We need a benchtop XYZ autosampler: it moves a sampling probe over open racks of tubes and dips it, so that a plasma or atomic absorption spectrometer can run unattended. We're a specialist maker selling through dealers, about 200 a year. A dealer has to be able to change any belt or motor on the customer's bench with ordinary hand tools.

The probe must cover at least 380 mm sideways and 160 mm front to back, and dip at least 100 mm. Racks with their tubes stand up to 110 mm tall and weigh up to 60 N in all. Their front and both sides must stay open for loading. Our rack tray drops over two upright 3 mm pins, 356 mm apart. The probe is a 3 mm tube, 50 g with its tubing, and must come within 1 mm of a tube's middle. Speeds are 200 mm/s sideways, 150 front to back and 120 up and down. If the probe lands on a rim, the move has to stop. The machine gets 620 mm of bench width, 450 of depth and 400 of height, not counting plugs at the back. One person carries it, so 16 kg at most.

It runs on 115 V and draws no more than 75 W. The host talks RS-232 through a nine-pin socket, and our rinse station takes 24 V at up to 0.5 A. Expect acid fumes, drips and wet cloths, and design for IEC 61010-1. People will lean on it: 100 N down on the outer end of whatever carries the probe, and a 45 N sideways knock at its top, must not damage it.

The designer's answer:

**What the bench asks for**

The working load is tiny: a 50 g probe. The structure is sized by people instead, with 100 N down at full reach and 45 N sideways at the top. Acid sets the second rule: motors, wires and boards stay away from the open tubes. The third is 200 a year, which does not justify moulds or dies.

**An arm from behind**

A bridge on two side rails would be stiffer, but its rails close off the sides of the racks. A straight arm on a turning post keeps them open. With the post 50 mm behind the area, it must reach √(190² + 210²) = 283 mm, where 1 mm is only 0.2° at the post. A 1.8° stepper would need a reducer with less play than that, and up to 233 mm of tail would swing about behind.

I therefore put a closed housing behind a low deck, and let a cantilever arm travel sideways out of a slot. The arm's axis is 136.5 mm above the deck and the underside of the probe's carriage 126, which clears 110 mm racks. The case is 550 mm wide. From the arm's tip to the mains switch is 403 mm.

**Sideways: two shafts and three bushings**

The carriage rides on two hardened, chromed 16 mm shafts, 78 mm apart, with one ball bushing in front and two behind. Three points cannot fight each other in height as four would. With 100 N on the end block, 235 mm in front of the wall, the front bushing carries 100 × 332.5 / 78 = 426 N and the rear pair 326 N. Each is rated 950 N at rest. They are self-aligning, since the shafts bend.

Two bosses on the arm's root run 0.8 mm above the slot's edge. They land there when someone leans on the arm, before the Y belt can touch.

Travel is 524 mm between end plates, less 78 of carriage and 6 of buffers: 440 mm. A motor and idler outboard of the end plates would add about 76 mm of width, so plates on top of the end plates carry them instead.

A screw of 5 mm lead would have to turn at 2,400 rpm for 200 mm/s. A toothed belt on an 11-tooth XL pulley moves 55.88 mm a turn and needs 215 rpm. The 0.55 N m stepper gives 0.707 × 550 / 8.89 = 44 N at most and about 30 N at speed. Moving 1.5 kg to full speed in 0.1 s takes 3 N plus friction. A 0.22 N m motor would give 12 N; I take the larger because no encoder would notice a lost step.

**In and out: bare rods**

The arm is two 8 mm hardened, chromed rods, 43 mm apart, joined by an end block. Under the leaning hand each sees 50 × 234.5 / 49 = 239 MPa, where even the soft core of such steel stands about 340, and the tip springs down about 5 mm. With 6 mm rods it would be 550 MPa and 16 mm. The 0.18 kg of mast and probe bends the 8 mm rods by only 0.06 mm at full reach.

A carriage of phenolic laminate slides directly on the rods, with a bore on the left and an open fork on the right, so that the rods' spacing cannot bind it. Laminate is light and needs no coating against splashes. The belt runs between the rods from a 0.22 N m stepper under the X carriage, which gives 8 N at speed. Travel is 181 mm.

**Up and down without a wire on the arm**

A Z motor on the mast would only double the rods' sag. What rules it out is a motor and a moving cable above acid. Instead the motor sits on the X carriage and turns a 2.5 mm square shaft along the arm. A pulley slides on that shaft inside the Y carriage and drives a small endless belt up the mast. Moving in or out does not change the probe's height.

The pulley runs on two ball bearings on a hollow axle, so belt tension does not bend the square shaft. The mast is two 4 mm rods with a cap, whose top is 54 + 136.5 + 150.4 + 14 = 355 mm above the bench. Travel is 115 mm.

At its full 0.85 A the motor could pull 24 N, while I allow the 3.2 mm belt 12 N. The driver is set to 0.39 A, which gives 11 N at stall and nearly 8 N at speed, against 0.8 N of slider and probe. The driver reports a stall, so a probe on a rim stops the move.

X and Y home on optical switches. For Z, a 24-tooth pinion on the shaft's coupling turns an 80-tooth wheel. The whole stroke is 2.84 × 0.3 × 360 = 307° of it, less than a turn, so its vane marks only the last 7 mm of lift. From there the slider creeps up to a stall on the cap.

**Case, spills and mains**

Base, wall, lid, rear panel and bottom plate are laser-cut 1.5 mm steel, folded where needed and powder coated. They use about 0.85 m², or 10 kg. Sheet of 2 mm would add 3.3 kg and take the estimated 15 kg past 16. Four pillars tie the deck to the bottom plate under the racks. Sealant along the wall's foot keeps drips out, and the supply hangs 10 mm above deck level.

The slot is 16 mm high, so a finger can enter. An earthed steel cover therefore encloses the inlet's terminals and the supply's mains end. The arm can also squeeze that finger against the slot's end, with up to 44 N. The X driver therefore reports a stall, as the Z driver does, and the controller then cuts the motor's current; the squeeze that remains has to be measured. Bonding studs sit on spots masked from the powder.

**Making 200 a year**

- X carriage, root, end block and cap are milled from aluminium and anodised. Bearing seats that must line up are bored in one set-up.
- The end plates are laser cut with 0.8 mm of stock on foot and top edge, which are then milled square because they set both the shafts and the belt.
- Pulleys are turned, and their grooves milled.
- Laminate parts are milled, with epoxied pins and rods where a press fit would split them.
- Motors, belts, bearings, bushings, switches, the 24 V 90 W supply and the filtered inlet are bought.

**Cables**

A 20-way flat cable rolls under the X carriage to a small junction board for the Y and Z motors and switches. A screwed bar pinches it at each end, so the plugs take no pull. The controller on the rear panel holds three drivers, the RS-232 interface and a short-proof, fused rinse output. Its leads have enough slack to lay the panel on the bench.

**Assembly and service**

The mast is built first, then slid onto the rods. Square shaft, end block and Y belt follow, and the arm goes onto the X carriage. Shafts and end plates close the drive, which drops into the housing and is screwed from below. Rear panel, bottom plate and lid come last.

With the lid off, the X belt's jack screw is within reach. The lowest screw of its clamp is not: it sits behind the wall, 9 mm below the slot's edge. The wall needs an access hole there, which isn't in the model yet. The Y belt comes out through the root's open underside once the arm is lifted off. Two of the arm's screws sit right above the front shaft, so the drive must first leave the housing and give up that shaft. The Z belt needs the end block, square shaft and mast cap removed. The Y and Z motors' way out has yet to be worked out: two of the Y motor's screws lie under the X belt, two of the Z motor's behind the home wheel.

**Check against the brief**

- Travel 440 × 181 × 115 mm, for 380 × 160 × 100: met.
- Rack height (126 mm over 110), open sides and tray pins (356 mm apart): met. Deck under 60 N: to be tested.
- Size 550 × 403 × 355 mm, within 620 × 450 × 400: met.
- Mass: the parts add up to about 15 kg; to be weighed.
- Speeds with 50 g: thrust is ample on paper, to be tested.
- Within 1 mm: to be tested. The rear bushings are only 41 mm apart and the probe works up to 226 mm ahead of the belt's clamp, so their play shows 5.5 times over. I estimate ±0.4 mm at the probe. That is the price of a narrow carriage. The slider adds about as much: 0.047 mm of play over its 18 mm height, seen some 140 mm lower. That leaves too little of the 1 mm, so the slider must grow; the spare dip allows 15 mm.
- Stop on a rim: provided, threshold to be tested.
- 100 N: rods and bushings hold by calculation; the whole arm is to be tested.
- 45 N knock: to be tested for damage, once the cap's grip is worked out; without it the mast's rods see 22.5 × 155 / 6 = 581 MPa. The knock is about what the X motor can hold, so the arm may slip, and nothing is sure to notice until the next homing. The least slip is four motor steps, 4 × 55.88 / 200 = 1.1 mm, which alone breaks the 1 mm. The controller therefore checks X at its home switch before each sample, which may add about 5 s.
- 115 V: met, the supply takes 100-240 V. 75 W: to be measured.
- RS-232 and rinse output: provided.
- IEC 61010-1: to be tested. There is no stop button; the mains switch at the back cuts the drives. Whether that is enough stays open; if the risk assessment says no, the front needs a button.
- Drips and wet cloths: the slot is open to them, so the standard's spill and cleaning tests must show that nothing live gets wet.
- Fumes: the slot has no seal, so some reach the shafts and boards. To be tested. Bare steel rusts there, so the 16 mm shafts are chromed like the arm's rods, and both boards lacquered. The bare spots round the bonding studs, and round the toothed washers that earth the X frame and the bottom plate, are lacquered too, once their nuts and screws are tight, or rust would creep into the earth path. A dealer who undoes them has to lacquer them again.
- Dealer service: to be tested. Hand tools suffice on paper, but the X belt waits for its access hole, a new Y belt means taking the drive out and apart, the Z belt is slow too, and the Y and Z motors' way out is still open.

The stall cut-out on X and the homing check are the controller's work, and have no shape in the model below. Both must work before we release the machine to you. The 16 mm shafts and both boards are ordered with their chrome and lacquer on; the bonding spots get theirs in assembly.

design.py (build123d, millimetres) builds the pieces and their assembly, and ends with product, the parts list, where each made piece names the folder of its shop programs. Its other words: bodies: what moves as one, the first standing still; joins: how the copies of a body hold; joints: a tree, each at 0 in the pose drawn; stops: copies that meet at the end of a range; couples: gears, screws, belts and cables; cables: drawn only; order: each copy with the way it comes from, and how far; show: about six seconds of the product at work; carries: the load of its use; yearly: how many are made in a year; spec: the ratings, loads, sizes and flows of such a product; drives: what moves each axis; tools: tool points with their payload. Part 1 of 4:

FILE: design.py
"""Benchtop XYZ autosampler: a folded steel case, and a rod arm that three steppers move through toothed belts."""

import math
from typing import NamedTuple

from build123d import *


# ---------------------------------------------------------------- kinds of feature

WAYS = {"+X": (1, 0, 0), "-X": (-1, 0, 0), "+Y": (0, 1, 0), "-Y": (0, -1, 0), "+Z": (0, 0, 1), "-Z": (0, 0, -1)}
UNC_4_40 = 2.845
PITCH = {2: 0.4, 2.5: 0.45, 3: 0.5, 4: 0.7, 5: 0.8, 6: 1, UNC_4_40: 0.635}  # ISO metric coarse, and 4-40 UNC
LEAD_IN, EDGE = 0.3, 0.5  # chamfers at the mouths of fits and on turned ends
FITS = ("ream", "bore")
DRILL_POINT = 0.3  # height of a 118 degree point, in diameters
LARGEST_DRILL = 25


class Holes(NamedTuple):
    """Like holes, sunk from the face that looks along way. at: centres on the other two axes, in the order x, y, z."""
    name: str
    kind: str  # drill, ream or tap; with a flat floor: flat (drilled) or bore; cone: a lead-in of 90 degrees
    d: float
    way: str
    face: float
    at: list
    depth: float
    through: bool = False

    @property
    def mouths(self):
        return [point(self.way, self.face, centre) for centre in self.at]


class Pocket(NamedTuple):
    """A pocket, slot or step, sunk from the face that looks along way. corners: (a, b) or (a, b, radius)."""
    name: str
    way: str
    face: float
    depth: float
    corners: list
    islands: tuple = ()


class Belt(NamedTuple):
    """A trapezoidal toothed belt to ISO 5296, and its pulley groove to ISO 5294."""
    pitch: float
    back: float
    tooth: float
    base: float
    tip: float
    groove: float
    root: float  # the groove's floor is one radius
    flank: float
    cord: float = 0.254

    def pitch_r(self, teeth):
        return teeth * self.pitch / (2 * math.pi)

    def rim_r(self, teeth):
        return self.pitch_r(teeth) - self.cord


def point(way, height, centre):
    a, b = centre[:2]
    return {"X": (height, a, b), "Y": (a, height, b), "Z": (a, b, height)}[way[-1]]


def lead_in(name, d, way, face, at, chamfer=LEAD_IN):
    """A cone at the mouth of a hole or slot that is d wide."""
    return Holes(name, "cone", d + 2 * chamfer, way, face, at, d / 2 + chamfer)


def rect(a0, a1, b0, b1, r=0):
    return [(a0, b0, r), (a1, b0, r), (a1, b1, r), (a0, b1, r)]


def centred(a, b, length, width, r=0):
    return rect(a - length / 2, a + length / 2, b - width / 2, b + width / 2, r)


def disc(a, b, d):
    return centred(a, b, d, d, d / 2)


def grid(across, along):
    return [(a, b) for a in across for b in along]


def both(a, middle=0):
    return (middle - a, middle + a)


def sector(inner, outer, angle):
    """A piece of a ring, about +x."""
    c, s = math.cos(math.radians(angle / 2)), math.sin(math.radians(angle / 2))
    return [(outer * c, -outer * s), (outer / c, 0, outer), (outer * c, outer * s), (inner * c, inner * s), (inner / c, 0, inner), (inner * c, -inner * s)]


def mirrored(half):
    """The whole of an outline whose right half is given from the bottom up."""
    return [*half, *[(-c[0], *c[1:]) for c in reversed(half)]]


# ---------------------------------------------------------------- case

WIDTH, DECK_DEPTH, HOUSING_DEPTH = 550, 200, 140
FOOT_H, BASE_H, HOUSING_H = 6, 48, 200
DECK_Z = FOOT_H + BASE_H
HALF = WIDTH / 2
SHEET, BEND_R = 1.5, 1.5
FOLD = SHEET + BEND_R  # outside radius of a bend
RELIEF = 1.5
SEAM = 0.3
CLEAR = {2: 2.2, 2.5: 2.9, 3: 3.4, 4: 4.5, 6: 6.6}
CLINCH_HOLE = {3: 4.2, 4: 5.4}

# Heights in the case are measured from the deck.
SLOT_HALF, SLOT_BOTTOM, SLOT_TOP = 251.5, 128.5, 144.5
LID_RIM, LID_GAP, APRON_HALF = 16, 1.7, 250
WALL_TOP = HOUSING_H - LID_RIM
STRIP_L, STRIP_H, STRIP_T, STRIP_R, STRIP_Z = 281, 36, 0.5, 4, 164
RACK_PINS = grid((-156, 200), (-166,))
PIN_D, PIN_H, PIN_COLLAR_D, PIN_COLLAR_H = 3, 5.5, 5, 0.8
PIN_STUD, PIN_RUN_OUT = 6, 1.2  # M3
PILLARS = grid((-132, 175), (-166, -42))
LAMP_AT, LAMP_THREAD, LAMP_HOLE = (-218, -30), 6, 6.3
LEAD_BUSH_AT, LEAD_BUSH_HOLE = (-243.5, 31), 12.7
RINSE_SCREW_AT, RINSE_HOLE_AT = (-236, 44), (-234, 113)

FLANGE, FLANGE_HOLE = 18, 11  # the flanges by which wall and panel are screwed together
FLANGE_HALF, FOOT_RELIEF_H = 256, FOLD + RELIEF / 2
BEAD_FRONT, BEAD, DAM_H = 0.2, 2, 5  # the sealant along the wall's foot; behind its two ends it stands as a dam
FLANGE_SCREWS_X = (-200, 0, 200)
PANEL_Y = HOUSING_DEPTH - SHEET  # outer face of the rear panel
BASE_BACK = PANEL_Y - SHEET  # the panel laps over the base, and comes off from behind
PANEL_HALF, PANEL_BOTTOM, PANEL_TOP = HALF - 2, -22, HOUSING_H - 3.5
WALL_FEET = grid(FLANGE_SCREWS_X, (FLANGE_HOLE,))
PANEL_FEET = grid(FLANGE_SCREWS_X, (PANEL_BOTTOM + 9,))
RETURN_X = HALF - 10.5  # middle of the flanges at the back of the cheeks
PANEL_SCREWS = grid(both(RETURN_X), (26, 161))
LID_SCREWS = grid(FLANGE_SCREWS_X, (HOUSING_H - 10,))
LEDGE, LEDGE_Z = 26, SHEET - BASE_H  # the base's side ledges carry the bottom plate
BOTTOM_HALF, FOOT_D = HALF - SHEET, 20
FOOT_X = BOTTOM_HALF - FOOT_D / 2  # close under the skirts, so that the ledges hardly bend
FEET = grid(both(FOOT_X), (25 - DECK_DEPTH, HOUSING_DEPTH - 22))
BOTTOM_SCREWS = grid(both(FOOT_X), ((HOUSING_DEPTH - DECK_DEPTH) / 2,))
PILLAR_L = BASE_H - 2 * SHEET
VENT_W, VENT_H = 3, 28
VENTS = grid([10 * k for k in range(-12, 13)], (164,)) + grid([10 * k - 200 for k in range(8)], (30,))
INLET_AT, INLET_CUTOUT, INLET_SCREW_PITCH = (222, 32), (28.5, 47.5), 40  # IEC 60320 C14 module
INLET_SCREWS = grid(both(INLET_SCREW_PITCH / 2, INLET_AT[0]), (INLET_AT[1],))
# DE-9 to IEC 60807-3: the cut-out for mounting from behind, and jack screws with 4-40 UNC threads
SERIAL_AT, SERIAL_CUTOUT, SERIAL_SCREW_PITCH, SERIAL_SLOT, JACK_HEX, JACK_STUD = (100, 75), (20.5, 11.4), 25, 3.1, 4.75, 4.75
SERIAL_SCREWS = grid(both(SERIAL_SCREW_PITCH / 2, SERIAL_AT[0]), (SERIAL_AT[1],))
# The potted supply hangs on the rear panel, clear of spills. A steel cover shuts in its mains end, the inlet and the wires between them
SUPPLY_AT, SUPPLY_SIZE, SUPPLY_FOOT, SUPPLY_HOLES = (122, 36), (109, 52, 33.5), 4, grid(both(49), both(20))
SUPPLY_STUDS = [(SUPPLY_AT[0] + a, SUPPLY_AT[1] + b) for a, b in SUPPLY_HOLES]
COVER_T, COVER_LEFT, COVER_RIGHT, COVER_BOTTOM, COVER_TOP, COVER_DEPTH = 1, 158, 253, 2, 71, 50
BAY_DEPTH, BAY_TOP = 70, 40  # the cover's lower part reaches on under the X carriage, and leaves 31.5 behind the inlet for receptacles and wires
COVER_Y, BAY_Y = BASE_BACK - COVER_DEPTH, BASE_BACK - BAY_DEPTH
BAY_STUD, COVER_STUD = COVER_STUDS = [(185, 10), (244, 61)]
# The inlet's earth wire has a stud to itself; four more studs bond deck, panel, wall and lid
MAINS_EARTH_AT, EARTH_AT, PANEL_EARTH_AT, WALL_EARTH_AT, LID_EARTH_AT = (194, 48), (255, 40), (215, 95), (RETURN_X, 80), (90, WALL_TOP + 6)
EARTH_STUD, TAG_T, BARE_SPOT = 4, 0.8, 12  # under each toothed washer the sheet is masked from the powder
GROMMET_AT, GROMMET_HOLE = (-150, 100), 9.5
LEAD_H, MOTOR_LEAD_Y, SENSOR_LEAD_Y, RINSE_LEAD_Y, RISER_Y = 5, 114, 92, 30, 124  # where the clipped leads run
# Just inside its bush, a bar is screwed down on the rinse lead, and takes any pull or push on it
RINSE_LEAD_D, LEAD_PINCH, LEAD_BAR_AT, LEAD_BAR_L, LEAD_BAR_SCREWS = 2.4, 0.4, (-212, RINSE_LEAD_Y), 21, grid((0,), both(6.5))

BOARD_T, BOARD_R = 1.6, 2
CONTROLLER_SIZE, CONTROLLER_AT, CONTROLLER_STANDOFF = (160, 80), (-30, 45), 8
CONTROLLER_HOLES = grid((-75, 0, 75), both(35))
CONTROLLER_POSTS = [(CONTROLLER_AT[0] + a, CONTROLLER_AT[1] + b) for a, b in CONTROLLER_HOLES]
POWER_PIN_PITCH, POWER_PIN_HOLE = 3.96, 1.7  # JST VH
CONTROLLER_SOCKETS = {"power": (70, -12), "serial": (58, 30), "ribbon": (45, -32), "x motor": (-50, -32),
                      "x sensor": (-60, 28), "rinse": (70, 8), "lamp": (-70, 0)}
RIBBON_W, RIBBON_T, RIBBON_PINCH, PLUG_H, RIBBON_PLUG_H = 25.4, 1, 0.15, 9.8, 14  # 20-way flat cable

# ---------------------------------------------------------------- axes

ARM_X, ARM_Z = -221.5, DECK_Z + (SLOT_BOTTOM + SLOT_TOP) / 2  # the arm's axis at home
X_RANGE = (-2.5, 437.5)
XL = Belt(5.08, 1.03, 1.27, 2.57, 1.37, 1.65, 1.05, 25)
MXL = Belt(2.032, 0.63, 0.51, 1.14, 0.76, 0.69, 0.55, 20)
X_TEETH, Y_TEETH, Z_TEETH = 11, 40, 20
X_BELT_TEETH, Y_BELT_TEETH, Z_BELT_TEETH = 210, 332, 168
X_BELT_W, Y_BELT_W, Z_BELT_W = 6.4, 3.2, 3.2
X_CENTRES = (X_BELT_TEETH - X_TEETH) / 2 * XL.pitch
Y_CENTRES = (Y_BELT_TEETH - Y_TEETH) / 2 * MXL.pitch
Z_CENTRES = (Z_BELT_TEETH - Z_TEETH) / 2 * MXL.pitch
PLAY, COATED_PLAY = 0.04, 0.07  # running fits; chrome or hard anodising takes up a third of the second
PRESS, BEARING_PRESS, ACETAL_PRESS, GLUE_GAP = 0.03, 0.01, 0.07, 0.03

# NEMA 23 and NEMA 17 steppers
M57_SIDE, M57_L, M57_FLANGE, M57_HOLES, M57_PILOT, M57_SHAFT, M57_SHAFT_L = 56.4, 41, 5, 47.14, 38.1, 6.35, 21
M42_SIDE, M42_L, M42_HOLES, M42_PILOT, M42_SHAFT, M42_SHAFT_L, M42_THREAD = 42.3, 34, 31, 22, 5, 18, 4.5
SHAFT_FLAT = 0.5
# Slotted optical switch
SENSOR_L, SENSOR_W, SENSOR_H, SENSOR_EAR, SENSOR_HOLES, SENSOR_BODY, SENSOR_GAP = 24.5, 6.3, 10.8, 3, 19, 11.9, 3.1
# Self-aligning ball bushing to ISO 10285 series 3, and its DIN 471 circlips. It rocks by 0.5 degrees, so bent shafts cannot cock it
BUSHING_D, BUSHING_L, BUSHING_SEAT, CLIP_T, CLIP_GROOVE, CLIP_D = 26, 36, 22, 1.2, 24.9, 30.4
# Ball bearings: bore, outside, width, outside of the inner ring
B684, B623, MR85 = (4, 9, 4, 5.6), (3, 10, 4, 5.2), (5, 8, 2.5, 5.8)

# ---------------------------------------------------------------- X frame

FRAME_Y = 58  # middle of the frame, and the Y motor's axis
# A hand of 100 N on the arm's tip puts 430 N on the front bushing and 330 N on the rear pair; each is rated 950 N at rest
X_SHAFT_D, X_SHAFT_PITCH, X_SHAFT_Z, X_SEAT, X_SHAFT_SCREW = 16, 78, 92, 4, 6
END_X, END_T, END_HALF, END_H = 262, 10, 55, 148.5  # inner face, thickness, half width, height above the deck
X_SHAFT_L = 2 * (END_X + X_SEAT)
X_MOTOR_X, X_BELT_Y, X_BELT_Z = -244.5, FRAME_Y - M57_HOLES / 2, 178.5
X_IDLER_X = X_MOTOR_X + X_CENTRES
TOP_PLATE_T, TOP_PLATE_HALF, TOP_PLATE_Z = 5, 30.5, DECK_Z + END_H
END_TOP_X = M57_HOLES / 2 - X_MOTOR_X - END_X  # the end plate's own x runs outward from its inner face
END_FOOT_X, NOTCH_HALF, NOTCH_Z = 4, 12.5, 114
BUFFER_Z, BUFFER_D, BUFFER_H, BUFFER_STEM = 112, 10, 3, 5
X_SENSOR_Z = 96
END_SHAFTS = grid(both(X_SHAFT_PITCH / 2), (X_SHAFT_Z,))
END_STOCK = 0.8  # foot and top edge are milled square, for they set the axes of the X pulley and its idler
END_CUT_H = END_H + END_STOCK
END_OUTLINE = mirrored([(END_HALF, -END_STOCK, 2), (END_HALF, END_CUT_H, 2), (M57_HOLES / 2 + NOTCH_HALF, END_CUT_H, 2), (M57_HOLES / 2 + NOTCH_HALF, NOTCH_Z, 5),
                        (M57_HOLES / 2 - NOTCH_HALF, NOTCH_Z, 5), (M57_HOLES / 2 - NOTCH_HALF, END_CUT_H, 2)])
END_EDGES = [Pocket("milled edge", way, face, END_STOCK, rect(-1, END_T + 1, *both(END_HALF + 1))) for way, face in (("-Z", -END_STOCK), ("+Z", END_CUT_H))]
END_SEATS = Holes("shaft seats", "bore", X_SHAFT_D + 0.03, "-X", 0, END_SHAFTS, X_SEAT)
END_COUNTERBORES = Holes("counterbores", "flat", 11, "+X", END_T, END_SHAFTS, 3)
END_FACE_HOLES = [END_SEATS, END_COUNTERBORES,
                  Holes("shaft screws", "drill", CLEAR[X_SHAFT_SCREW], "-X", 0, END_SHAFTS, END_T, True),
                  Holes("buffer", "drill", BUFFER_STEM, "-X", 0, [(0, BUFFER_Z)], END_T, True),
                  Holes("sensor screws", "tap", 3, "-X", 0, grid(both(SENSOR_HOLES / 2), (X_SENSOR_Z,)), END_T, True)]
END_EDGE_HOLES = [Holes("deck screws", "tap", 4, "-Z", 0, grid((END_FOOT_X,), both(X_SHAFT_PITCH / 2)), 12),
                  Holes("top plate screws", "tap", 4, "+Z", END_H, grid((END_TOP_X,), (-M57_HOLES, 0, M57_HOLES)), 12)]
END_FEET = grid(both(END_X + END_FOOT_X), both(X_SHAFT_PITCH / 2, FRAME_Y))
X_SHAFT_HOLES = [Holes("end screw", "tap", X_SHAFT_SCREW, way, sign * X_SHAFT_L / 2, [(0, 0)], 15) for way, sign in (("+Z", 1), ("-Z", -1))]
MOTOR_PLATE_OUTLINE = rect(-END_X - END_T - X_MOTOR_X, TOP_PLATE_HALF, -TOP_PLATE_HALF, TOP_PLATE_HALF, 3)
MOTOR_PLATE_HOLES = [Holes("end plate screws", "drill", CLEAR[4], "+Z", TOP_PLATE_T, grid((-M57_HOLES / 2,), both(M57_HOLES / 2)), TOP_PLATE_T, True),
                     Holes("motor screws", "tap", 4, "+Z", TOP_PLATE_T, grid((M57_HOLES / 2,), both(M57_HOLES / 2)), TOP_PLATE_T, True)]
IDLER_PLATE_OUTLINE = rect(-14, END_X + END_T - X_IDLER_X, -TOP_PLATE_HALF, TOP_PLATE_HALF, 3)
TONGUE_D, TONGUE_W, TONGUE_H = 9, 6, 4  # the top of the idler's spacer slides in the slot, and cannot turn
IDLER_SLOT = centred(0, 0, TONGUE_D + 4.4, TONGUE_W + 0.3, 1.5)
IDLER_JACK = Holes("jack screw", "tap", 3, "-X", IDLER_PLATE_OUTLINE[0][0], [(0, TOP_PLATE_T / 2)], IDLER_SLOT[0][0] - IDLER_PLATE_OUTLINE[0][0], True)  # tensions the X belt
IDLER_PLATE_HOLES = [Holes("end plate screws", "drill", CLEAR[4], "+Z", TOP_PLATE_T, grid((END_X + END_TOP_X - X_IDLER_X,), both(M57_HOLES / 2)), TOP_PLATE_T, True)]

# X pulley and idler, both toothed and flanged on both sides: heights from the middle of the belt
X_FACE, X_FLANGE_D, X_FLANGE_T = 3.7, 20, 0.8
X_NECK_D, X_NECK_TOP, X_HUB_D, X_HUB_TOP, X_BORE_DEPTH = 10, 11.7, 15, 25.7, 19.5
X_PULLEY_GRUBS = Holes("set screws", "tap", 3, "+X", X_HUB_D / 2, [(0, 15.5), (0, 20.5)], X_HUB_D / 2 - 1.5, True)
X_IDLER_H, X_IDLER_TOP, IDLER_LIP_D = X_FACE + X_FLANGE_T, X_FACE + 2, 8
SPIGOT_D = 11.6  # carries the idler's lower flange, and its end is rolled over it
SPIGOT_TURNED, SPIGOT_ROLLED = (SPIGOT_D, 0.9), (12.5, 0.5)  # across and high
SPACER_D, SPACER_NOSE = 12, 2
SPACER_Z = X_BELT_Z - X_IDLER_H + 2 * B684[2]
SPACER_L = TOP_PLATE_Z - SPACER_Z

# ---------------------------------------------------------------- arm: x and heights from the arm's axis

ROD_D, ROD_X, ROD_PROUD = 8, 21.5, 0.4
ROD_FIT = ROD_D - COATED_PLAY
ARM_REACH, BLOCK_W, BLOCK_L, BLOCK_H, BLOCK_R = 258, 54, 45, 16, 2
SQUARE, SQUARE_CORNER, SQUARE_HOLE, SQUARE_PILOT = 2.5, 0.2, 2.57, 2.6
Y_FACE_LOW, Y_FACE = -6.3, Y_BELT_W + 0.4  # the Y belt runs just under the square shaft
Y_RIM = MXL.rim_r(Y_TEETH)
Y_IDLER_Y = FRAME_Y - Y_CENTRES
FLAG_D, FLAG_L, FLAG_DEPTH, FLAG_Z = 2, 16, 6, 5.6  # the pin that homes Y

# Arm root
ROOT_HALF, ROOT_FRONT, ROOT_BACK, ROOT_BOTTOM, ROOT_TOP, NOSE_Y = 27, 4, 23, -21.5, 10.5, -1
ROD_SEAT, SENSOR_SEAT_Y, SENSOR_LEAD = 21, 15, FLAG_Z + 1.3
# The upper two screws of the X belt's clamp show in the slot. The belt lies below them, to pass under the Y belt, with a third screw beneath it
X_CLAMP_X, X_CLAMP_PITCH, X_CLAMP_T, X_CLAMP_EDGE = 30, 9.6, 5, 2.9
X_CLAMP_SCREWS = [(k - 0.5) * X_CLAMP_PITCH for k in range(3)]  # heights from the middle of the belt
EAR_X, EAR_FRONT, EAR_BACK = 34, 10.5, X_BELT_Y - XL.rim_r(X_TEETH) - XL.back
ROOT_SCREWS = grid(both(22), (8.5, 18.5))
ROOT_DOWELS = grid(both(22), (13.5,))
ROOT_GRUBS = grid(both(ROD_X), (8, 16))
ROOT_OUTLINE = rect(-ROOT_HALF, EAR_X, ROOT_BOTTOM, ROOT_TOP)
ROOT_EAR = Pocket("step in front of the ear", "-Y", NOSE_Y, EAR_FRONT - NOSE_Y, rect(ROOT_HALF, EAR_X + 7, ROOT_BOTTOM - 8, ROOT_TOP + 8))
ROOT_REAR = Pocket("step that clears the X belt", "+Y", EAR_BACK, EAR_BACK - ROOT_BACK, rect(-ROOT_HALF - 8, 17, ROOT_BOTTOM - 8, ROOT_TOP + 8))
# A boss round each rod stops the Y carriage at home. When a hand leans on the arm, the bosses land on the slot's edge before the Y belt can
HEEL_GAP, BOSS_HALF, BOSS_TOP = 0.8, 5, 6
ROOT_BOSSES = tuple(rect(*both(BOSS_HALF, x), DECK_Z + SLOT_BOTTOM + HEEL_GAP - ARM_Z, BOSS_TOP, 1) for x in both(ROD_X))
ROOT_FACE = Pocket("front face", "-Y", NOSE_Y, ROOT_FRONT - NOSE_Y, rect(-ROOT_HALF - 1, ROOT_HALF + 1, ROOT_BOTTOM - 1, ROOT_TOP + 1), ROOT_BOSSES)
ROOT_BELT_WAY = Pocket("belt way", "-Z", ROOT_BOTTOM, 20, centred(0, 12, 32.4, 44))  # one opening, so that the endless Y belt pulls out through it
ROOT_SENSOR_SEAT = Pocket("sensor seat", "+Z", ROOT_TOP, ROOT_TOP - FLAG_Z + SENSOR_W / 2 + 0.2, rect(-15, 15, -8, SENSOR_SEAT_Y, 2.6))
ROOT_LEAD_WAY = Pocket("way for the sensor's lead", "+Z", ROOT_TOP, ROOT_TOP - SENSOR_LEAD + 1.2, centred(0, 19, 5.4, 18))
ROOT_SHAFT_WAY = Holes("shaft way", "drill", 5.4, "+Y", ROOT_BACK, [(0, 0)], ROOT_BACK - ROOT_FRONT, True)
ROOT_HOLES = [Holes("rod seats", "bore", ROD_D, "-Y", NOSE_Y, grid(both(ROD_X), (0,)), ROD_SEAT),
              Holes("sensor screws", "tap", 3, "-Y", SENSOR_SEAT_Y, grid(both(SENSOR_HOLES / 2), (FLAG_Z,)), ROOT_BACK - SENSOR_SEAT_Y, True),
              Holes("belt clamp screws", "drill", CLEAR[2.5], "-Y", EAR_FRONT, [(X_CLAMP_X, X_BELT_Z - ARM_Z + z) for z in X_CLAMP_SCREWS], EAR_BACK - EAR_FRONT, True),
              Holes("set screws", "tap", 3, "+Z", ROOT_TOP, ROOT_GRUBS, ROOT_TOP - 2, True),
              Holes("carriage screws", "tap", 4, "-Z", ROOT_BOTTOM, ROOT_SCREWS, 8),
              Holes("dowels", "ream", 3 - PRESS, "-Z", ROOT_BOTTOM, ROOT_DOWELS, 6)]
ROD_BACK = NOSE_Y + ROD_SEAT
ROD_L = ROD_BACK + ARM_REACH + ROD_PROUD
X_CLAMP_OUTLINE = rect(-2.5 * XL.pitch, 3.7, X_CLAMP_SCREWS[0] - X_CLAMP_EDGE, X_CLAMP_SCREWS[2] + X_CLAMP_EDGE, 1)
X_CLAMP_STEP = Pocket("room for the belt's back", "-Y", -XL.back, XL.back, rect(-20, 11, -15, X_CLAMP_PITCH))  # above it the clamp bears on the ear
X_CLAMP_GROOVES = [Pocket("tooth groove", "-Y", -XL.back, XL.back + XL.tooth + 0.1, centred(-k * XL.pitch, X_CLAMP_SCREWS[1], XL.base + 0.05, 32)) for k in range(3)]
X_CLAMP_HOLES = [Holes("screws", "tap", 2.5, "-Y", -XL.back, grid((0,), X_CLAMP_SCREWS), X_CLAMP_T + XL.back, True)]
X_PHASE = (ARM_X + X_CLAMP_X - X_MOTOR_X) % XL.pitch  # a tooth of the belt lies in each groove of the clamp

# X carriage: heights from its top face
CARRIAGE_Z, CARRIAGE_T = ARM_Z + ROOT_BOTTOM, 6
BORE_Z, LUG_HALF = DECK_Z + X_SHAFT_Z - CARRIAGE_Z, BUSHING_D / 2 + 2
CARRIAGE_FRONT, CARRIAGE_BACK = both(X_SHAFT_PITCH / 2 + LUG_HALF + 0.5, FRAME_Y)
CARRIAGE_OUTLINE = rect(-35, 43, CARRIAGE_FRONT, CARRIAGE_BACK, 2)
CARRIAGE_H = LUG_HALF - BORE_Z
FRONT_LUG, *REAR_LUGS = LUGS = [(0, FRAME_Y - X_SHAFT_PITCH / 2), (-16.5, FRAME_Y + X_SHAFT_PITCH / 2), (24.5, FRAME_Y + X_SHAFT_PITCH / 2)]
LUG_W = BUSHING_SEAT - 0.1
TENSION = 2  # travel in the Y motor's slots
Y_MOTOR_SCREWS = grid(both(M42_HOLES / 2), both(M42_HOLES / 2, FRAME_Y))
Z_MOTOR_Y, MOUNT_T, MOUNT_FOOT_X, MOUNT_FOOT_H = 101, 6, 25, 8
COUPLING_Y = 82.2  # where the square shaft ends
MOUNT_SCREWS = grid(both(MOUNT_FOOT_X), (Z_MOTOR_Y - MOUNT_T / 2,))
X_FLAG_X, X_FLAG_W, X_FLAG_H, X_FLAG_FOOT, X_FLAG_T, X_FLAG_HOLES = -27.25, 9.5, 17, 14.5, 1, (5.5, 11.5)
X_FLAG_SCREWS = [(X_FLAG_X, FRAME_Y + y) for y in X_FLAG_HOLES]
JUNCTION_SIZE, JUNCTION_AT, JUNCTION_DROP = (68, 48), (1, FRAME_Y), 40
JUNCTION_HOLES = grid(both(29), both(18))
JUNCTION_POSTS = [(JUNCTION_AT[0] + a, JUNCTION_AT[1] + b) for a, b in JUNCTION_HOLES]
JUNCTION_SOCKETS = {"ribbon": (6, 0), "y motor": (18.5, 15), "z motor": (18.5, -15), "y sensor": (24, 5), "z sensor": (24, -5)}
# A bar pinches the flat cable at each end of its rolling loop: on the deck, and on a saddle under the junction board
BAR_W, BAR_L, BAR_T, BAR_SCREWS, RIBBON_SADDLE_H = 8, 42, 4, grid((0,), both(17)), 11
DECK_BAR_X, JUNCTION_BAR_X = -2, -4
BAR_OUTLINE = centred(0, 0, BAR_W, BAR_L, 1)
BAR_CHANNEL = Pocket("channel", "-Z", 0, RIBBON_T - RIBBON_PINCH, centred(0, 0, BAR_W + 14, RIBBON_W + 0.6))
BAR_HOLES, RIBBON_SADDLE_HOLES = (Holes("screws", "drill", CLEAR[3], "-Z", 0, BAR_SCREWS, high, True) for high in (BAR_T, RIBBON_SADDLE_H))
LEAD_BAR_OUTLINE, LEAD_BAR_HOLES = centred(0, 0, BAR_W, LEAD_BAR_L, 1), BAR_HOLES._replace(at=LEAD_BAR_SCREWS)
LEAD_BAR_CHANNEL = Pocket("channel", "-Z", 0, RINSE_LEAD_D - LEAD_PINCH, centred(0, 0, BAR_W + 6, RINSE_LEAD_D + LEAD_PINCH / 2))
DECK_BAR_NUTS = [(DECK_BAR_X + a, FRAME_Y + b) for a, b in BAR_SCREWS] + [(LEAD_BAR_AT[0] + a, LEAD_BAR_AT[1] + b) for a, b in LEAD_BAR_SCREWS]
JUNCTION_BAR_HOLES = [(JUNCTION_BAR_X + a, b) for a, b in BAR_SCREWS]
CARRIAGE_UNDERSIDE = Pocket("underside", "-Z", -CARRIAGE_H, CARRIAGE_H - CARRIAGE_T, rect(-37, 45, CARRIAGE_FRONT - 2, CARRIAGE_BACK + 2), tuple(centred(*at, LUG_W, 2 * LUG_HALF, 1) for at in LUGS))
CARRIAGE_PILOT = Pocket("motor pilot slot", "+Z", 0, CARRIAGE_T, centred(0, FRAME_Y, M42_PILOT + 0.2, M42_PILOT + 0.2 + TENSION, M42_PILOT / 2 + 0.1))
CARRIAGE_CABLE_WAY = Pocket("cable way", "+Z", 0, CARRIAGE_T, centred(29, FRAME_Y, 9, 18, 3))
CARRIAGE_SLOTS = [Pocket("motor screw slot", "+Z", 0, CARRIAGE_T, centred(*at, CLEAR[3], CLEAR[3] + TENSION, CLEAR[3] / 2)) for at in Y_MOTOR_SCREWS]
# Seats 26 H7 for ISO 10285 bushings: their load plates bear on the bore, so its size sets the play of the arm
CARRIAGE_BORES = [Holes("front bushing", "bore", BUSHING_D, "+X", FRONT_LUG[0] + LUG_W / 2, [(FRONT_LUG[1], BORE_Z)], LUG_W, True),
                  Holes("rear bushings", "bore", BUSHING_D, "+X", REAR_LUGS[1][0] + LUG_W / 2, [(REAR_LUGS[1][1], BORE_Z)], REAR_LUGS[1][0] - REAR_LUGS[0][0] + LUG_W, True)]
CARRIAGE_HOLES = [Holes("root screws", "drill", CLEAR[4], "+Z", 0, ROOT_SCREWS, CARRIAGE_T, True),
                  Holes("root dowels", "ream", 3.03, "+Z", 0, ROOT_DOWELS, CARRIAGE_T, True),
                  Holes("flag and board screws", "tap", 3, "+Z", 0, X_FLAG_SCREWS + JUNCTION_POSTS, CARRIAGE_T, True),
                  Holes("motor mount screws", "tap", 3, "+Z", 0, MOUNT_SCREWS, 7)]
# Z home: a pinion on the coupling turns a wheel 24 : 80, so that the whole stroke is 307 degrees of it. Its vane darkens the switch over the last 7 of the lift,
# which is over three teeth of the belt. From there the slider creeps up until the driver reports a stall, so zero is the slider itself on the cap
MODULE, PRESSURE_ANGLE, BACKLASH, PINION_TEETH, WHEEL_TEETH = 0.5, 20, 0.04, 24, 80
WHEEL_Z, VANE_R, VANE_T, VANE_TOP, VANE_ANGLE = MODULE * (PINION_TEETH + WHEEL_TEETH) / 2, 17, 1.5, 10, 36
Z_SENSOR_Z = WHEEL_Z + VANE_R - 0.15  # the vane's arc lies in the middle of the gap
WHEEL_FACE, WHEEL_L, WHEEL_HUB_D = 4.5, 15.8, 8
SHOULDER_D, SHOULDER_L, SHOULDER_THREAD = 4, 16, 5
MOUNT_OUTLINE = mirrored([(MOUNT_FOOT_X + 4, ROOT_BOTTOM), (MOUNT_FOOT_X + 4, ROOT_BOTTOM + MOUNT_FOOT_H, 1), (19.5, ROOT_BOTTOM + MOUNT_FOOT_H, 2.6), (19.5, 20, 3), (5.5, 56.5, 3)])
MOUNT_PILOT = Holes("motor pilot", "bore", M42_PILOT + 0.03, "+Y", 0, [(0, 0)], MOUNT_T, True)
MOUNT_HOLES = [MOUNT_PILOT, Holes("motor screws", "drill", CLEAR[3], "+Y", 0, grid(both(M42_HOLES / 2), both(M42_HOLES / 2)), MOUNT_T, True),
               Holes("wheel and sensor screws", "tap", 3, "+Y", 0, grid((0,), (WHEEL_Z, *both(SENSOR_HOLES / 2, Z_SENSOR_Z))), MOUNT_T, True),
               Holes("foot screws", "drill", 3.2, "+Z", ROOT_BOTTOM + MOUNT_FOOT_H, grid(both(MOUNT_FOOT_X), (-MOUNT_T / 2,)), MOUNT_FOOT_H, True)]

# Y pulley and idler: heights from the top of the lower flange
Y_FLANGE_D, Y_FLANGE_T, Y_HUB_D, Y_HUB_BOTTOM = 28, 0.7, 14, -13.7
Y_TOP_FLANGE_T, Y_STEM_L = 0.6, 5  # the pulley's upper flange is pressed into its bore, and stays 0.4 under the corners of the square shaft
Y_PULLEY_GRUB = Holes("set screw", "tap", 3, "+X", Y_HUB_D / 2, [(0, -8.7)], Y_HUB_D / 2 - 1, True)
Y_IDLER_D, Y_IDLER_HIGH = 2 * (Y_RIM - MXL.tooth), B623[2] + 1
Y_BEARING_TOP = Y_FACE_LOW + B623[2]

# Z coupling with its pinion: lengths from the end of the square shaft
COUPLING_D, COUPLING_FRONT, COUPLING_BACK, PINION_FRONT, PINION_BACK = 10, -8.5, 11.5, -3.3, 1.8
COUPLING_GRUBS = [Holes("set screw, square shaft", "tap", 3, "+X", COUPLING_D / 2, [(0, -5.5)], COUPLING_D / 2, True),
                  Holes("set screw, motor shaft", "tap", 3, "+X", COUPLING_D / 2, [(0, 6)], COUPLING_D / 2 - 1, True)]

# End block: y from its rear face
BLOCK_Y = BLOCK_L - ARM_REACH
BUSH_D, BUSH_L, BUSH_COLLAR_D, BUSH_COLLAR, JOURNAL_D, JOURNAL_L = 5, 6, 8, 1.5, 2.4, 8
BLOCK_GRUBS = grid(both(ROD_X), (-9, -36))
IDLER_ROOM = mirrored([(9.5, -10, 2.6), (9.5, 6), (15, 6), (15, -41, 15)])[::-1]
BLOCK_POCKETS = [Pocket("idler room", "-Z", -BLOCK_H / 2, BLOCK_H / 2 + Y_BEARING_TOP, IDLER_ROOM),
                 Pocket("round the bearing boss", "-Z", Y_BEARING_TOP, 1.7, IDLER_ROOM, (disc(0, Y_IDLER_Y - BLOCK_Y, 5),))]
BLOCK_HOLES = [Holes("rods", "ream", ROD_D, "+Y", 0, grid(both(ROD_X), (0,)), BLOCK_L, True),
               Holes("bush", "ream", BUSH_D, "+Y", 0, [(0, 0)], BUSH_L + 1),
               Holes("set screws", "tap", 3, "-Z", -BLOCK_H / 2, BLOCK_GRUBS, BLOCK_H / 2 - 2, True),
               Holes("idler screw", "tap", 3, "-Z", Y_BEARING_TOP, [(0, Y_IDLER_Y - BLOCK_Y)], 7)]
SQUARE_FRONT = BLOCK_Y - BUSH_L
SQUARE_L = COUPLING_Y - SQUARE_FRONT

# ---------------------------------------------------------------- mast: x and y from its centre line

MAST_Y = -19.5
MAST_ROD_D, MAST_RODS = 4, [(-8, -8), (8, 8)]
MAST_ROD_FIT = MAST_ROD_D - COATED_PLAY
SADDLE_LEFT, SADDLE_RIGHT, SADDLE_FRONT, SADDLE_BACK, SADDLE_BOTTOM, SADDLE_TOP = -27.5, 24.5, -11.5, 17.5, -10.5, 7.5
MAST_SEAT = 14
Z_RIM, Z_FACE, Z_FLANGE_D, Z_FLANGE_T, Z_COLLAR_D = MXL.rim_r(Z_TEETH), 2, 17.4, 1, 7.6
# The Z pulley holds two ball bearings, under the belt. They run on a hollow axle through which the square shaft passes; a set screw from below holds it
Z_COLLAR, Z_BOSS_D, Z_HUB_D, Z_HUB, Z_RECESS_D, Z_RECESS, Z_RELIEF_D = 4.3, 10, 5.6, 7.5, 6.8, 0.3, 3.7
Z_AXLE_D, Z_AXLE_BORE, Z_AXLE_FRONT, Z_AXLE_GRUB_Y = 6, 3.8, -9.8, -7.8
Y_CLAMP_TEETH, Y_CLAMP_L = 4, 9  # the toothed block that holds the Y belt
Y_CLAMP_Y = FRAME_Y - 32.5 * MXL.pitch - MAST_Y
Y_CLAMP_T, Y_CLAMP_W, Y_CLAMP_HOLE, BELT_WAY_TOP = 7.2, 5, 3.8, -1.8
Y_BACK, Y_CLAMP_SEAT = Y_RIM + MXL.back, Y_CLAMP_T - Y_RIM + 0.02  # the seat backs the block, so that the teeth cannot ride out
SLIT_W = 1.2
SADDLE_OUTLINE = rect(SADDLE_LEFT, SADDLE_RIGHT, SADDLE_FRONT, SADDLE_BACK, 0.5)
SADDLE_TOP_POCKETS = [Pocket("top slot", "+Z", SADDLE_TOP, 4.5, [(-9.4, -Z_COLLAR - 0.1, 2.6), (31, -Z_COLLAR - 0.1), (31, Z_COLLAR + 0.1), (-9.4, Z_COLLAR + 0.1, 2.6)]),
                      Pocket("pulley room", "+Z", SADDLE_TOP - 4.5, SADDLE_TOP - 4.5 - SADDLE_BOTTOM, centred(0, 0, 18.8, 2 * Z_COLLAR + 0.2, 2.6))]
SADDLE_HUB_WAY = Pocket("way in for the pulley's hub", "-Z", SADDLE_BOTTOM, -SADDLE_BOTTOM, rect(*both(Z_AXLE_D / 2), 0, Z_HUB + 1.6, 1.6))
SADDLE_BELT_WAYS = [Pocket("free strand", "-Z", SADDLE_BOTTOM, BELT_WAY_TOP - SADDLE_BOTTOM, rect(11.5, 14.3, -16, 22)),
                    Pocket("clamped strand", "-Z", SADDLE_BOTTOM, BELT_WAY_TOP - SADDLE_BOTTOM,
                           [(-14.3, -16), (-11.5, -16), (-11.5, 6), (Y_CLAMP_SEAT, 6, 1.4), (Y_CLAMP_SEAT, 22), (-Y_BACK, 22), (-Y_BACK, 9.5), (-14.3, 7.5, 1.4)])]
SADDLE_FORK = Pocket("fork for the right rod", "+X", SADDLE_RIGHT, SADDLE_RIGHT - ROD_X + ROD_D / 2 + 0.5, rect(-18, 24, *both(ROD_D / 2 + 0.05)))
SADDLE_FORK_MOUTH = lead_in("mouth of the fork", ROD_D, "+Y", SADDLE_BACK, [(ROD_X, 0)], EDGE)
SADDLE_SLIT = Pocket("slit", "-Y", SADDLE_FRONT, MAST_RODS[0][1] - SADDLE_FRONT - 1.7, rect(*both(SLIT_W / 2, MAST_RODS[0][0]), SADDLE_BOTTOM - 2, SADDLE_TOP + 2))
SADDLE_HOLES = [Holes("left rod", "ream", ROD_D, "+Y", SADDLE_BACK, [(-ROD_X, 0)], SADDLE_BACK - SADDLE_FRONT, True),
                Holes("pulley axle", "ream", Z_AXLE_D, "+Y", SADDLE_BACK, [(0, 0)], SADDLE_BACK - SADDLE_FRONT, True),
                Holes("home pin", "ream", FLAG_D + GLUE_GAP, "+Y", SADDLE_BACK, [(0, FLAG_Z)], FLAG_DEPTH),
                Holes("mast rods", "ream", MAST_ROD_D, "+Z", SADDLE_TOP, MAST_RODS, MAST_SEAT),
                Holes("belt clamp screw", "tap", 2.5, "-Z", BELT_WAY_TOP, [(Y_CLAMP_HOLE - Y_RIM, Y_CLAMP_Y)], 5.8),
                Holes("axle set screw", "tap", 3, "-Z", SADDLE_BOTTOM, [(0, Z_AXLE_GRUB_Y)], -SADDLE_BOTTOM - 1.5, True)]

# Cap: heights from its axle
CAP_W, CAP_DEPTH, CAP_BOTTOM, CAP_TOP, CAP_SLOT, CAP_ROOF, CAP_SEAT = 23, 22, -9.5, 14, 7.2, 9.7, 14
CAP_HUB, CAP_GRUB_Z = CAP_SLOT / 2 - 0.1, -6.6
# The axle is a sliding fit. Its nut clamps front bearing, spacer, pulley, rear bearing and spacer as one; the rear bearing seats on the floor of the bore
CAP_SPACER_L, CAP_SPACER_BORE = CAP_DEPTH / 2 - B684[2] - CAP_HUB, 4.1
AXLE_FIT, AXLE_HEAD_D, AXLE_HEAD, AXLE_SHANK, AXLE_L, AXLE_THREAD, AXLE_RUN_OUT = B684[0] - 0.01, 5.4, 0.8, 20, 25.5, 3, 1.2
CAP_OUTLINE = centred(0, 0, CAP_W, CAP_DEPTH, 0.5)
CAP_POCKET = Pocket("pulley slot", "-Z", CAP_BOTTOM, CAP_ROOF - CAP_BOTTOM, centred(0, 0, 38, CAP_SLOT))
CAP_SIDES = (("+X", 1, MAST_RODS[0]), ("-X", -1, MAST_RODS[1]))
CAP_HOLES = [Holes("mast rods", "ream", MAST_ROD_D, "-Z", CAP_BOTTOM, MAST_RODS, CAP_SEAT),
             Holes("axle", "drill", 7.8, "-Y", -CAP_DEPTH / 2, [(0, 0)], CAP_DEPTH, True),
             Holes("bearings", "bore", B684[1] + GLUE_GAP, "-Y", -CAP_DEPTH / 2, [(0, 0)], CAP_DEPTH / 2 + CAP_HUB + B684[2]),
             *[Holes("key way", "drill", 3.2, way, s * CAP_W / 2, [(rod[1], CAP_GRUB_Z)], 11) for way, s, rod in CAP_SIDES],
             *[Holes("set screw", "tap", 3, way, s * (CAP_W / 2 - 11), [(rod[1], CAP_GRUB_Z)], CAP_W / 2 - 11 + abs(rod[0]) - 0.5, True) for way, s, rod in CAP_SIDES]]
# The rods stop short of the floor of the cap's holes. A jack screw on the end of each lifts the cap until a strand pulls 7 N, and the set screws lock it
MAST_ROD_L = 160
CAP_JACKS = Holes("jack screws", "tap", 3, "+Z", CAP_TOP, MAST_RODS, CAP_TOP - CAP_BOTTOM - CAP_SEAT, True)

# Slider and probe holder: heights from their middle
SLIDER_H, SLIDER_HALF, SLIDER_BACK, SLIDER_LEFT, SLIDER_RIGHT = 18, 8.5, 11.5, -12.5, 23.5
SLIDER_Z = 131.5
# Two screws draw a toothed block onto the strand of the endless Z belt that is nearer the probe, and squeeze its back against the window's wall
Z_CLAMP_TEETH, Z_CLAMP_L, Z_CLAMP_T, Z_CLAMP_W, Z_CLAMP_SCREWS, Z_CLAMP_SQUEEZE = 7, 15, 5, 9.2, 2.8, 0.1
Z_CLAMP_Z, WINDOW_WALL = 65 * MXL.pitch - SLIDER_Z, Z_RIM + MXL.back - Z_CLAMP_SQUEEZE
HOLDER_TAPER, HOLDER_TIP, HOLDER_TIP_HALF, PROBE_X, PROBE_D = 28.5, 41.5, 3, 35, 3.2
PROBE_SCREW, TIP_SCREW_Z, SIDE_SCREW_Z = 2.5, 4, 1.4
HOLDER_DOWELS = grid((0,), both(5))
SLIDER_OUTLINE = rect(SLIDER_LEFT, SLIDER_RIGHT, -SLIDER_HALF, SLIDER_BACK, 0.4)
WINDOW = [(y, x, r) for x, y, r in mirrored([(3.3, -8, 1.6), (3.3, -2.5, 0), (5.1, -2.5, 1.6), (5.1, WINDOW_WALL, 1.6)])]
SLIDER_WINDOW = [Pocket("belt window", way, s * SLIDER_H / 2, SLIDER_H / 2, WINDOW) for way, s in (("+Z", 1), ("-Z", -1))]
# The rear rod guides the slider in a bore. The front rod only keeps it from turning, in a fork with a relieved floor, so that the rods' pitch cannot bind it
SLIDER_FORK = Pocket("fork for the front rod", "-Y", -SLIDER_HALF, SLIDER_HALF + MAST_RODS[0][1] + MAST_ROD_D / 2 + 0.4, centred(MAST_RODS[0][0], 0, MAST_ROD_D + 0.02, SLIDER_H + 8))
SLIDER_MOUTHS = [lead_in("mouth of the fork", MAST_ROD_D, "+Z", SLIDER_H / 2, MAST_RODS[:1]), lead_in("mouth of the bore", MAST_ROD_D, "-Z", -SLIDER_H / 2, MAST_RODS[1:])]
SLIDER_CLAMP_SCREWS = grid(both(Z_CLAMP_SCREWS), (Z_CLAMP_Z,))
SLIDER_HOLES = [Holes("rear rod", "ream", MAST_ROD_D, "+Z", SLIDER_H / 2, MAST_RODS[1:], SLIDER_H, True),
                Holes("belt clamp screws", "drill", CLEAR[2], "+X", SLIDER_RIGHT, SLIDER_CLAMP_SCREWS, SLIDER_RIGHT - WINDOW_WALL + 0.2, True),
                Holes("counterbores", "flat", 4.1, "+X", SLIDER_RIGHT, SLIDER_CLAMP_SCREWS, 10),
                Holes("dowels", "ream", 3.03, "+X", SLIDER_RIGHT, HOLDER_DOWELS, 8),
                Holes("set screw", "tap", 3, "+Y", SLIDER_BACK, [(SLIDER_RIGHT - 4, HOLDER_DOWELS[0][1])], SLIDER_BACK - 0.5, True)]
HOLDER_OUTLINE = [(SLIDER_RIGHT, -SLIDER_HALF, 0.4), (HOLDER_TAPER, -SLIDER_HALF), (HOLDER_TIP, -HOLDER_TIP_HALF),
                  (HOLDER_TIP, HOLDER_TIP_HALF), (HOLDER_TAPER, SLIDER_HALF), (SLIDER_RIGHT, SLIDER_HALF, 0.4)]
HOLDER_HOLES = [Holes("probe", "drill", PROBE_D, "+Z", SLIDER_H / 2, [(PROBE_X, 0)], SLIDER_H, True),
                Holes("dowels", "ream", 3 + GLUE_GAP, "-X", SLIDER_RIGHT, HOLDER_DOWELS, 5)]
TAPER = math.atan2(SLIDER_HALF - HOLDER_TIP_HALF, HOLDER_TIP - HOLDER_TAPER)

# The two screws that grip the probe: the way out from the probe's axis, their height, and the wall's distance
PROBE_SCREWS = [((1, 0, 0), TIP_SCREW_Z, HOLDER_TIP - PROBE_X),
                ((math.sin(TAPER), -math.cos(TAPER), 0), SIDE_SCREW_Z, (HOLDER_TIP - PROBE_X) * math.sin(TAPER) + HOLDER_TIP_HALF * math.cos(TAPER))]
Y_CLAMP_GROOVES, Z_CLAMP_GROOVES = ([Pocket("tooth groove", "-X", 0, MXL.tooth + 0.1, centred((k - (teeth - 1) / 2) * MXL.pitch, 0, MXL.base + 0.06, 11)) for k in range(teeth)]
                                    for teeth in (Y_CLAMP_TEETH, Z_CLAMP_TEETH))
Y_CLAMP_HOLES = [Holes("screw", "drill", 2.7, "+Z", Y_CLAMP_W / 2, [(Y_CLAMP_HOLE, 0)], Y_CLAMP_W, True)]
Z_CLAMP_HOLES = [Holes("screws", "tap", 2, "-X", 0, grid((0,), both(Z_CLAMP_SCREWS)), Z_CLAMP_T, True)]

Y_RANGE = (MAST_Y + SADDLE_BACK - NOSE_Y, MAST_Y + SADDLE_FRONT - BLOCK_Y - BUSH_COLLAR)
Z_RANGE = (SLIDER_Z + SLIDER_H / 2 - Z_CENTRES - CAP_BOTTOM, SLIDER_Z - SLIDER_H / 2 - SADDLE_TOP)


# ---------------------------------------------------------------- features; each works on the part that is being built

SKETCH_PLANE = {"X": Plane.YZ, "Y": Plane.XZ, "Z": Plane.XY}
DOWN, UP = (Align.CENTER, Align.CENTER, Align.MAX), (Align.CENTER, Align.CENTER, Align.MIN)


def facing(at, way, x=None):
    """A place at a point, with its z along way."""
    z = Vector(WAYS[way] if isinstance(way, str) else way)
    return Location(Plane(at, x_dir=WAYS[x] if x else (0, 0, 1) if abs(z.X) > 1e-6 else (1, 0, 0), z_dir=z))


def outline(corners):
    """A face through the corners, each rounded to its radius."""
    turns = []
    for before, corner, after in zip(corners[-1:] + corners[:-1], corners, corners[1:] + corners[:1]):
        at, r = Vector(corner[:2]), corner[2] if len(corner) > 2 else 0
        back, on = (Vector(before[:2]) - at).normalized(), (Vector(after[:2]) - at).normalized()
        half = math.radians(back.get_angle(on)) / 2
        turns.append((at + back * (r / math.tan(half)), at + (back + on).normalized() * (r / math.sin(half) - r), at + on * (r / math.tan(half))))
    with BuildSketch() as sketch:
        with BuildLine():
            for (start, middle, end), following in zip(turns, turns[1:] + turns[:1]):
                if (end - start).length > 1e-6:
                    ThreePointArc(start, middle, end)
                if (following[0] - end).length > 1e-6:
                    Line(end, following[0])
        make_face()
    return sketch.face()


def laid(axis, height, face):
    return Pos(point(axis, height, (0, 0))) * (SKETCH_PLANE[axis] * face)


def slab(axis, low, high, corners, mode=Mode.ADD):
    extrude(laid(axis, low, outline(corners)), amount=high - low, dir=WAYS["+" + axis], mode=mode)


def pierce(axis, low, high, d, centres):
    with Locations(*[facing(point(axis, low, centre), "+" + axis) for centre in centres]):
        Cylinder(d / 2, high - low, align=UP, mode=Mode.SUBTRACT)


def bend(axis, span, centre, side, r=BEND_R, t=SHEET):
    """A square bend in sheet about a line along axis through centre; side is the quadrant that it fills."""
    (a, b), (p, q) = centre, side
    slab(axis, *span, [(a + p * r, b), (a + p * (r + t), b), (a + p * (r + t), b + q * (r + t), r + t), (a, b + q * (r + t)), (a, b + q * r), (a + p * r, b + q * r, r)])


def turned(profile, mode=Mode.ADD):
    """Revolves (diameter, z) corners about z."""
    revolve(Plane.XZ * outline([(c[0] / 2, *c[1:]) for c in profile]), Axis.Z, mode=mode)


def turned_solid(outside):
    turned([(0, outside[0][1]), *outside, (0, outside[-1][1])])


def sink(*pockets):
    for pocket in pockets:
        face = outline(pocket.corners)
        face = Face(face.outer_wire(), [outline(island).outer_wire() for island in pocket.islands])
        extrude(laid(pocket.way[1], pocket.face, face), amount=pocket.depth, dir=-Vector(WAYS[pocket.way]), mode=Mode.SUBTRACT)


def core_drill(holes):
    if holes.kind == "tap":
        return round(holes.d - PITCH[holes.d], 2)
    if holes.kind in FITS:
        return min(LARGEST_DRILL, round((holes.d - 0.5) * 4) / 4) if holes.d > 13 else round(holes.d - (0.2 if holes.d > 3.5 else 0.1), 1)
    return holes.d


def drilled_depth(holes):
    """How deep the drill's full diameter goes in a blind hole."""
    return holes.depth + (2 * PITCH[holes.d] if holes.kind == "tap" else 0.6 if holes.kind == "ream" else 0)


def drill(*sets):
    for holes in sets:
        with Locations(*[facing(mouth, holes.way) for mouth in holes.mouths]):
            if holes.kind == "cone":
                Cone(0, holes.d / 2, holes.depth, align=DOWN, mode=Mode.SUBTRACT)
            else:
                Cylinder(holes.d / 2, holes.depth, align=DOWN, mode=Mode.SUBTRACT)
            if holes.kind in FITS:
                Cone(holes.d / 2, holes.d / 2 + LEAD_IN, LEAD_IN, align=DOWN, mode=Mode.SUBTRACT)
            if holes.kind in ("drill", "tap", "ream") and not holes.through:
                core, deep = core_drill(holes), drilled_depth(holes)
                Cylinder(core / 2, deep, align=DOWN, mode=Mode.SUBTRACT)
                with Locations((0, 0, -deep)):
                    Cone(0, core / 2, DRILL_POINT * core, align=DOWN, mode=Mode.SUBTRACT)


def groove(belt, teeth):
    """The corners of the pulley groove that lies on +x."""
    flank, mouth = math.radians(belt.flank), belt.rim_r(teeth) + 0.6
    apex = belt.rim_r(teeth) - belt.groove + belt.root - belt.root / math.sin(flank)
    return [(mouth, (mouth - apex) * math.tan(flank)), (apex, 0, belt.root), (mouth, (apex - mouth) * math.tan(flank))]


def cut_teeth(belt, teeth, low, high):
    face = Pos(0, 0, low) * outline(groove(belt, teeth))
    extrude([Rot(0, 0, 360 * k / teeth) * face for k in range(teeth)], amount=high - low, dir=(0, 0, 1), mode=Mode.SUBTRACT)


def tip_d(teeth):
    return MODULE * (teeth + 2)


def cut_gear(teeth, low, high, phase=0):
    """Involute gaps with round roots, 2.25 modules deep; the first lies so many pitches from +x."""
    r, pressure = MODULE * teeth / 2, math.radians(PRESSURE_ANGLE)
    base, root, foot, mouth = r * math.cos(pressure), r - 1.25 * MODULE, r - MODULE, r + 1.2 * MODULE

    def flank(radius, side):
        roll = math.acos(min(1, base / radius))
        half = (math.pi * MODULE / 2 + BACKLASH) / (2 * r) + math.tan(roll) - roll - math.tan(pressure) + pressure
        return radius * math.cos(half), side * radius * math.sin(half)

    with BuildSketch() as gap:
        with BuildLine():
            for side in (-1, 1):
                ThreePointArc(flank(foot, side), flank(r, side), flank(mouth, side))
            ThreePointArc(flank(foot, -1), (root, 0), flank(foot, 1))
            Line(flank(mouth, -1), flank(mouth, 1))
        make_face()
    extrude([Pos(0, 0, low) * Rot(0, 0, 360 * (k + phase) / teeth) * gap.face() for k in range(teeth)], amount=high - low, dir=(0, 0, 1), mode=Mode.SUBTRACT)


def square_hole(low, high):
    slab("Z", low, high, centred(0, 0, SQUARE_HOLE, SQUARE_HOLE), Mode.SUBTRACT)


def rod(d, low, high, end):
    """The outside of a rod with a chamfer at each end."""
    return [(d - 2 * end, low), (d, low + end), (d, high - end), (d - 2 * end, high)]


# ---------------------------------------------------------------- case pieces: origin on the deck, under the middle of the front wall

def make_base():
    front, back, flat = FOLD - DECK_DEPTH, BASE_BACK - FOLD, HALF - FOLD
    side_ends = (front + RELIEF, back - RELIEF)
    notches = [y for middle in both(X_SHAFT_PITCH / 2, FRAME_Y) for y in both(6, middle)]  # let a key reach the end plates' screws
    stops = [side_ends[0], *notches, side_ends[1]]
    ledges, low = list(zip(stops[::2], stops[1::2])), LEDGE_Z + FOLD
    with BuildPart() as part:
        slab("Z", -SHEET, 0, rect(-flat, flat, front, back))
        for s, y in ((-1, front), (1, back)):
            bend("X", both(HALF), (y, -FOLD), (s, 1))
            slab("Y", *sorted((y + s * BEND_R, y + s * FOLD)), mirrored([(HALF, -BASE_H, 2.5), (HALF, -FOLD)]))
        for s in (-1, 1):
            skirt = sorted((s * (HALF - SHEET), s * HALF))
            bend("Y", side_ends, (s * flat, -FOLD), (s, 1))
            slab("X", *skirt, rect(*side_ends, low, -FOLD))
            slab("X", *skirt, rect(front - BEND_R + SEAM, back + BEND_R - SEAM, low + RELIEF, -FOLD - RELIEF))
            for gap in (notches[:2], notches[2:]):
                slab("X", *skirt, rect(*gap, low - 1, low + RELIEF, 0.75), Mode.SUBTRACT)
            for ledge in ledges:
                bend("Y", ledge, (s * flat, low), (s, -1))
                slab("Z", LEDGE_Z, LEDGE_Z + SHEET, rect(*sorted((s * flat, s * (HALF - LEDGE))), *ledge))
        pierce("Z", LEDGE_Z, LEDGE_Z + SHEET, CLINCH_HOLE[4], FEET + BOTTOM_SCREWS)
        pierce("Z", -SHEET, 0, CLEAR[4], PILLARS + WALL_FEET + END_FEET)
        pierce("Y", BASE_BACK - SHEET, BASE_BACK, CLINCH_HOLE[4], PANEL_FEET)
        pierce("Z", -SHEET, 0, 3.2, RACK_PINS)
        pierce("Z", -SHEET, 0, CLINCH_HOLE[3], DECK_BAR_NUTS)
        pierce("Z", -SHEET, 0, EARTH_STUD, [EARTH_AT])
        pierce("Z", -SHEET, 0, GROMMET_HOLE, [GROMMET_AT])
        pierce("Y", -DECK_DEPTH, SHEET - DECK_DEPTH, LAMP_HOLE, [LAMP_AT])
    return part.part


def make_wall():
    flat, back, cheek = HALF - FOLD, BASE_BACK, WALL_TOP - LID_GAP
    with BuildPart() as part:
        slab("Y", 0, SHEET, mirrored([(FLANGE_HALF, FOLD), (FLANGE_HALF, FOOT_RELIEF_H, 0.7), (FLANGE_HALF + RELIEF, FOOT_RELIEF_H, 0.7), (FLANGE_HALF + RELIEF, 0), (flat, 0),
                                      (flat, cheek), (SLOT_HALF, cheek, 2), (SLOT_HALF, SLOT_BOTTOM, 2)]))
        bend("X", both(FLANGE_HALF), (FOLD, FOLD), (-1, -1))
        slab("Z", 0, SHEET, mirrored([(FLANGE_HALF, FOLD), (FLANGE_HALF, FLANGE, 2)]))
        for s in (-1, 1):
            bend("Z", (0, cheek), (s * flat, FOLD), (s, -1))
            slab("X", *sorted((s * (HALF - SHEET), s * HALF)), [(FOLD, 0), (back - FOLD, 0), (back - FOLD, WALL_TOP), (FOLD + 4, WALL_TOP), (FOLD + 2, cheek), (FOLD, cheek)])
            bend("Z", (0, WALL_TOP), (s * flat, back - FOLD), (s, 1))
            slab("Y", back - SHEET, back, rect(*sorted((s * flat, s * (HALF - FLANGE))), 0, WALL_TOP))
        pierce("Z", 0, SHEET, CLINCH_HOLE[4], WALL_FEET)
        pierce("Y", back - SHEET, back, CLINCH_HOLE[4], PANEL_SCREWS)
        pierce("Y", back - SHEET, back, EARTH_STUD, [WALL_EARTH_AT])
        pierce("Y", 0, SHEET, LEAD_BUSH_HOLE, [LEAD_BUSH_AT])
        pierce("Y", 0, SHEET, CLINCH_HOLE[3], [RINSE_SCREW_AT])
        pierce("Y", 0, SHEET, 3.2, [RINSE_HOLE_AT])
    return part.part


def make_lid():
    flat, back, top = HALF - FOLD, HOUSING_DEPTH - FOLD, HOUSING_H - FOLD
    side_ends = (FOLD + RELIEF, back - RELIEF)
    with BuildPart() as part:
        slab("Z", HOUSING_H - SHEET, HOUSING_H, rect(-flat, flat, FOLD, back))
        bend("X", both(HALF), (FOLD, top), (-1, 1))
        slab("Y", 0, SHEET, mirrored([(APRON_HALF, SLOT_TOP, 3), (APRON_HALF, WALL_TOP, 3), (HALF, WALL_TOP, 2.5), (HALF, top)]))
        bend("X", both(HALF), (back, top), (1, 1))
        slab("Y", PANEL_Y, HOUSING_DEPTH, mirrored([(HALF, WALL_TOP, 2.5), (HALF, top)]))
        for s in (-1, 1):
            rim = sorted((s * (HALF - SHEET), s * HALF))
            bend("Y", side_ends, (s * flat, top), (s, 1))
            slab("X", *rim, rect(*side_ends, WALL_TOP, top))
            slab("X", *rim, rect(SHEET + SEAM, PANEL_Y - SEAM, WALL_TOP, top - RELIEF))
        pierce("Y", PANEL_Y, HOUSING_DEPTH, CLEAR[4], LID_SCREWS)
        pierce("X", HALF - SHEET, HALF, EARTH_STUD, [LID_EARTH_AT])
    return part.part
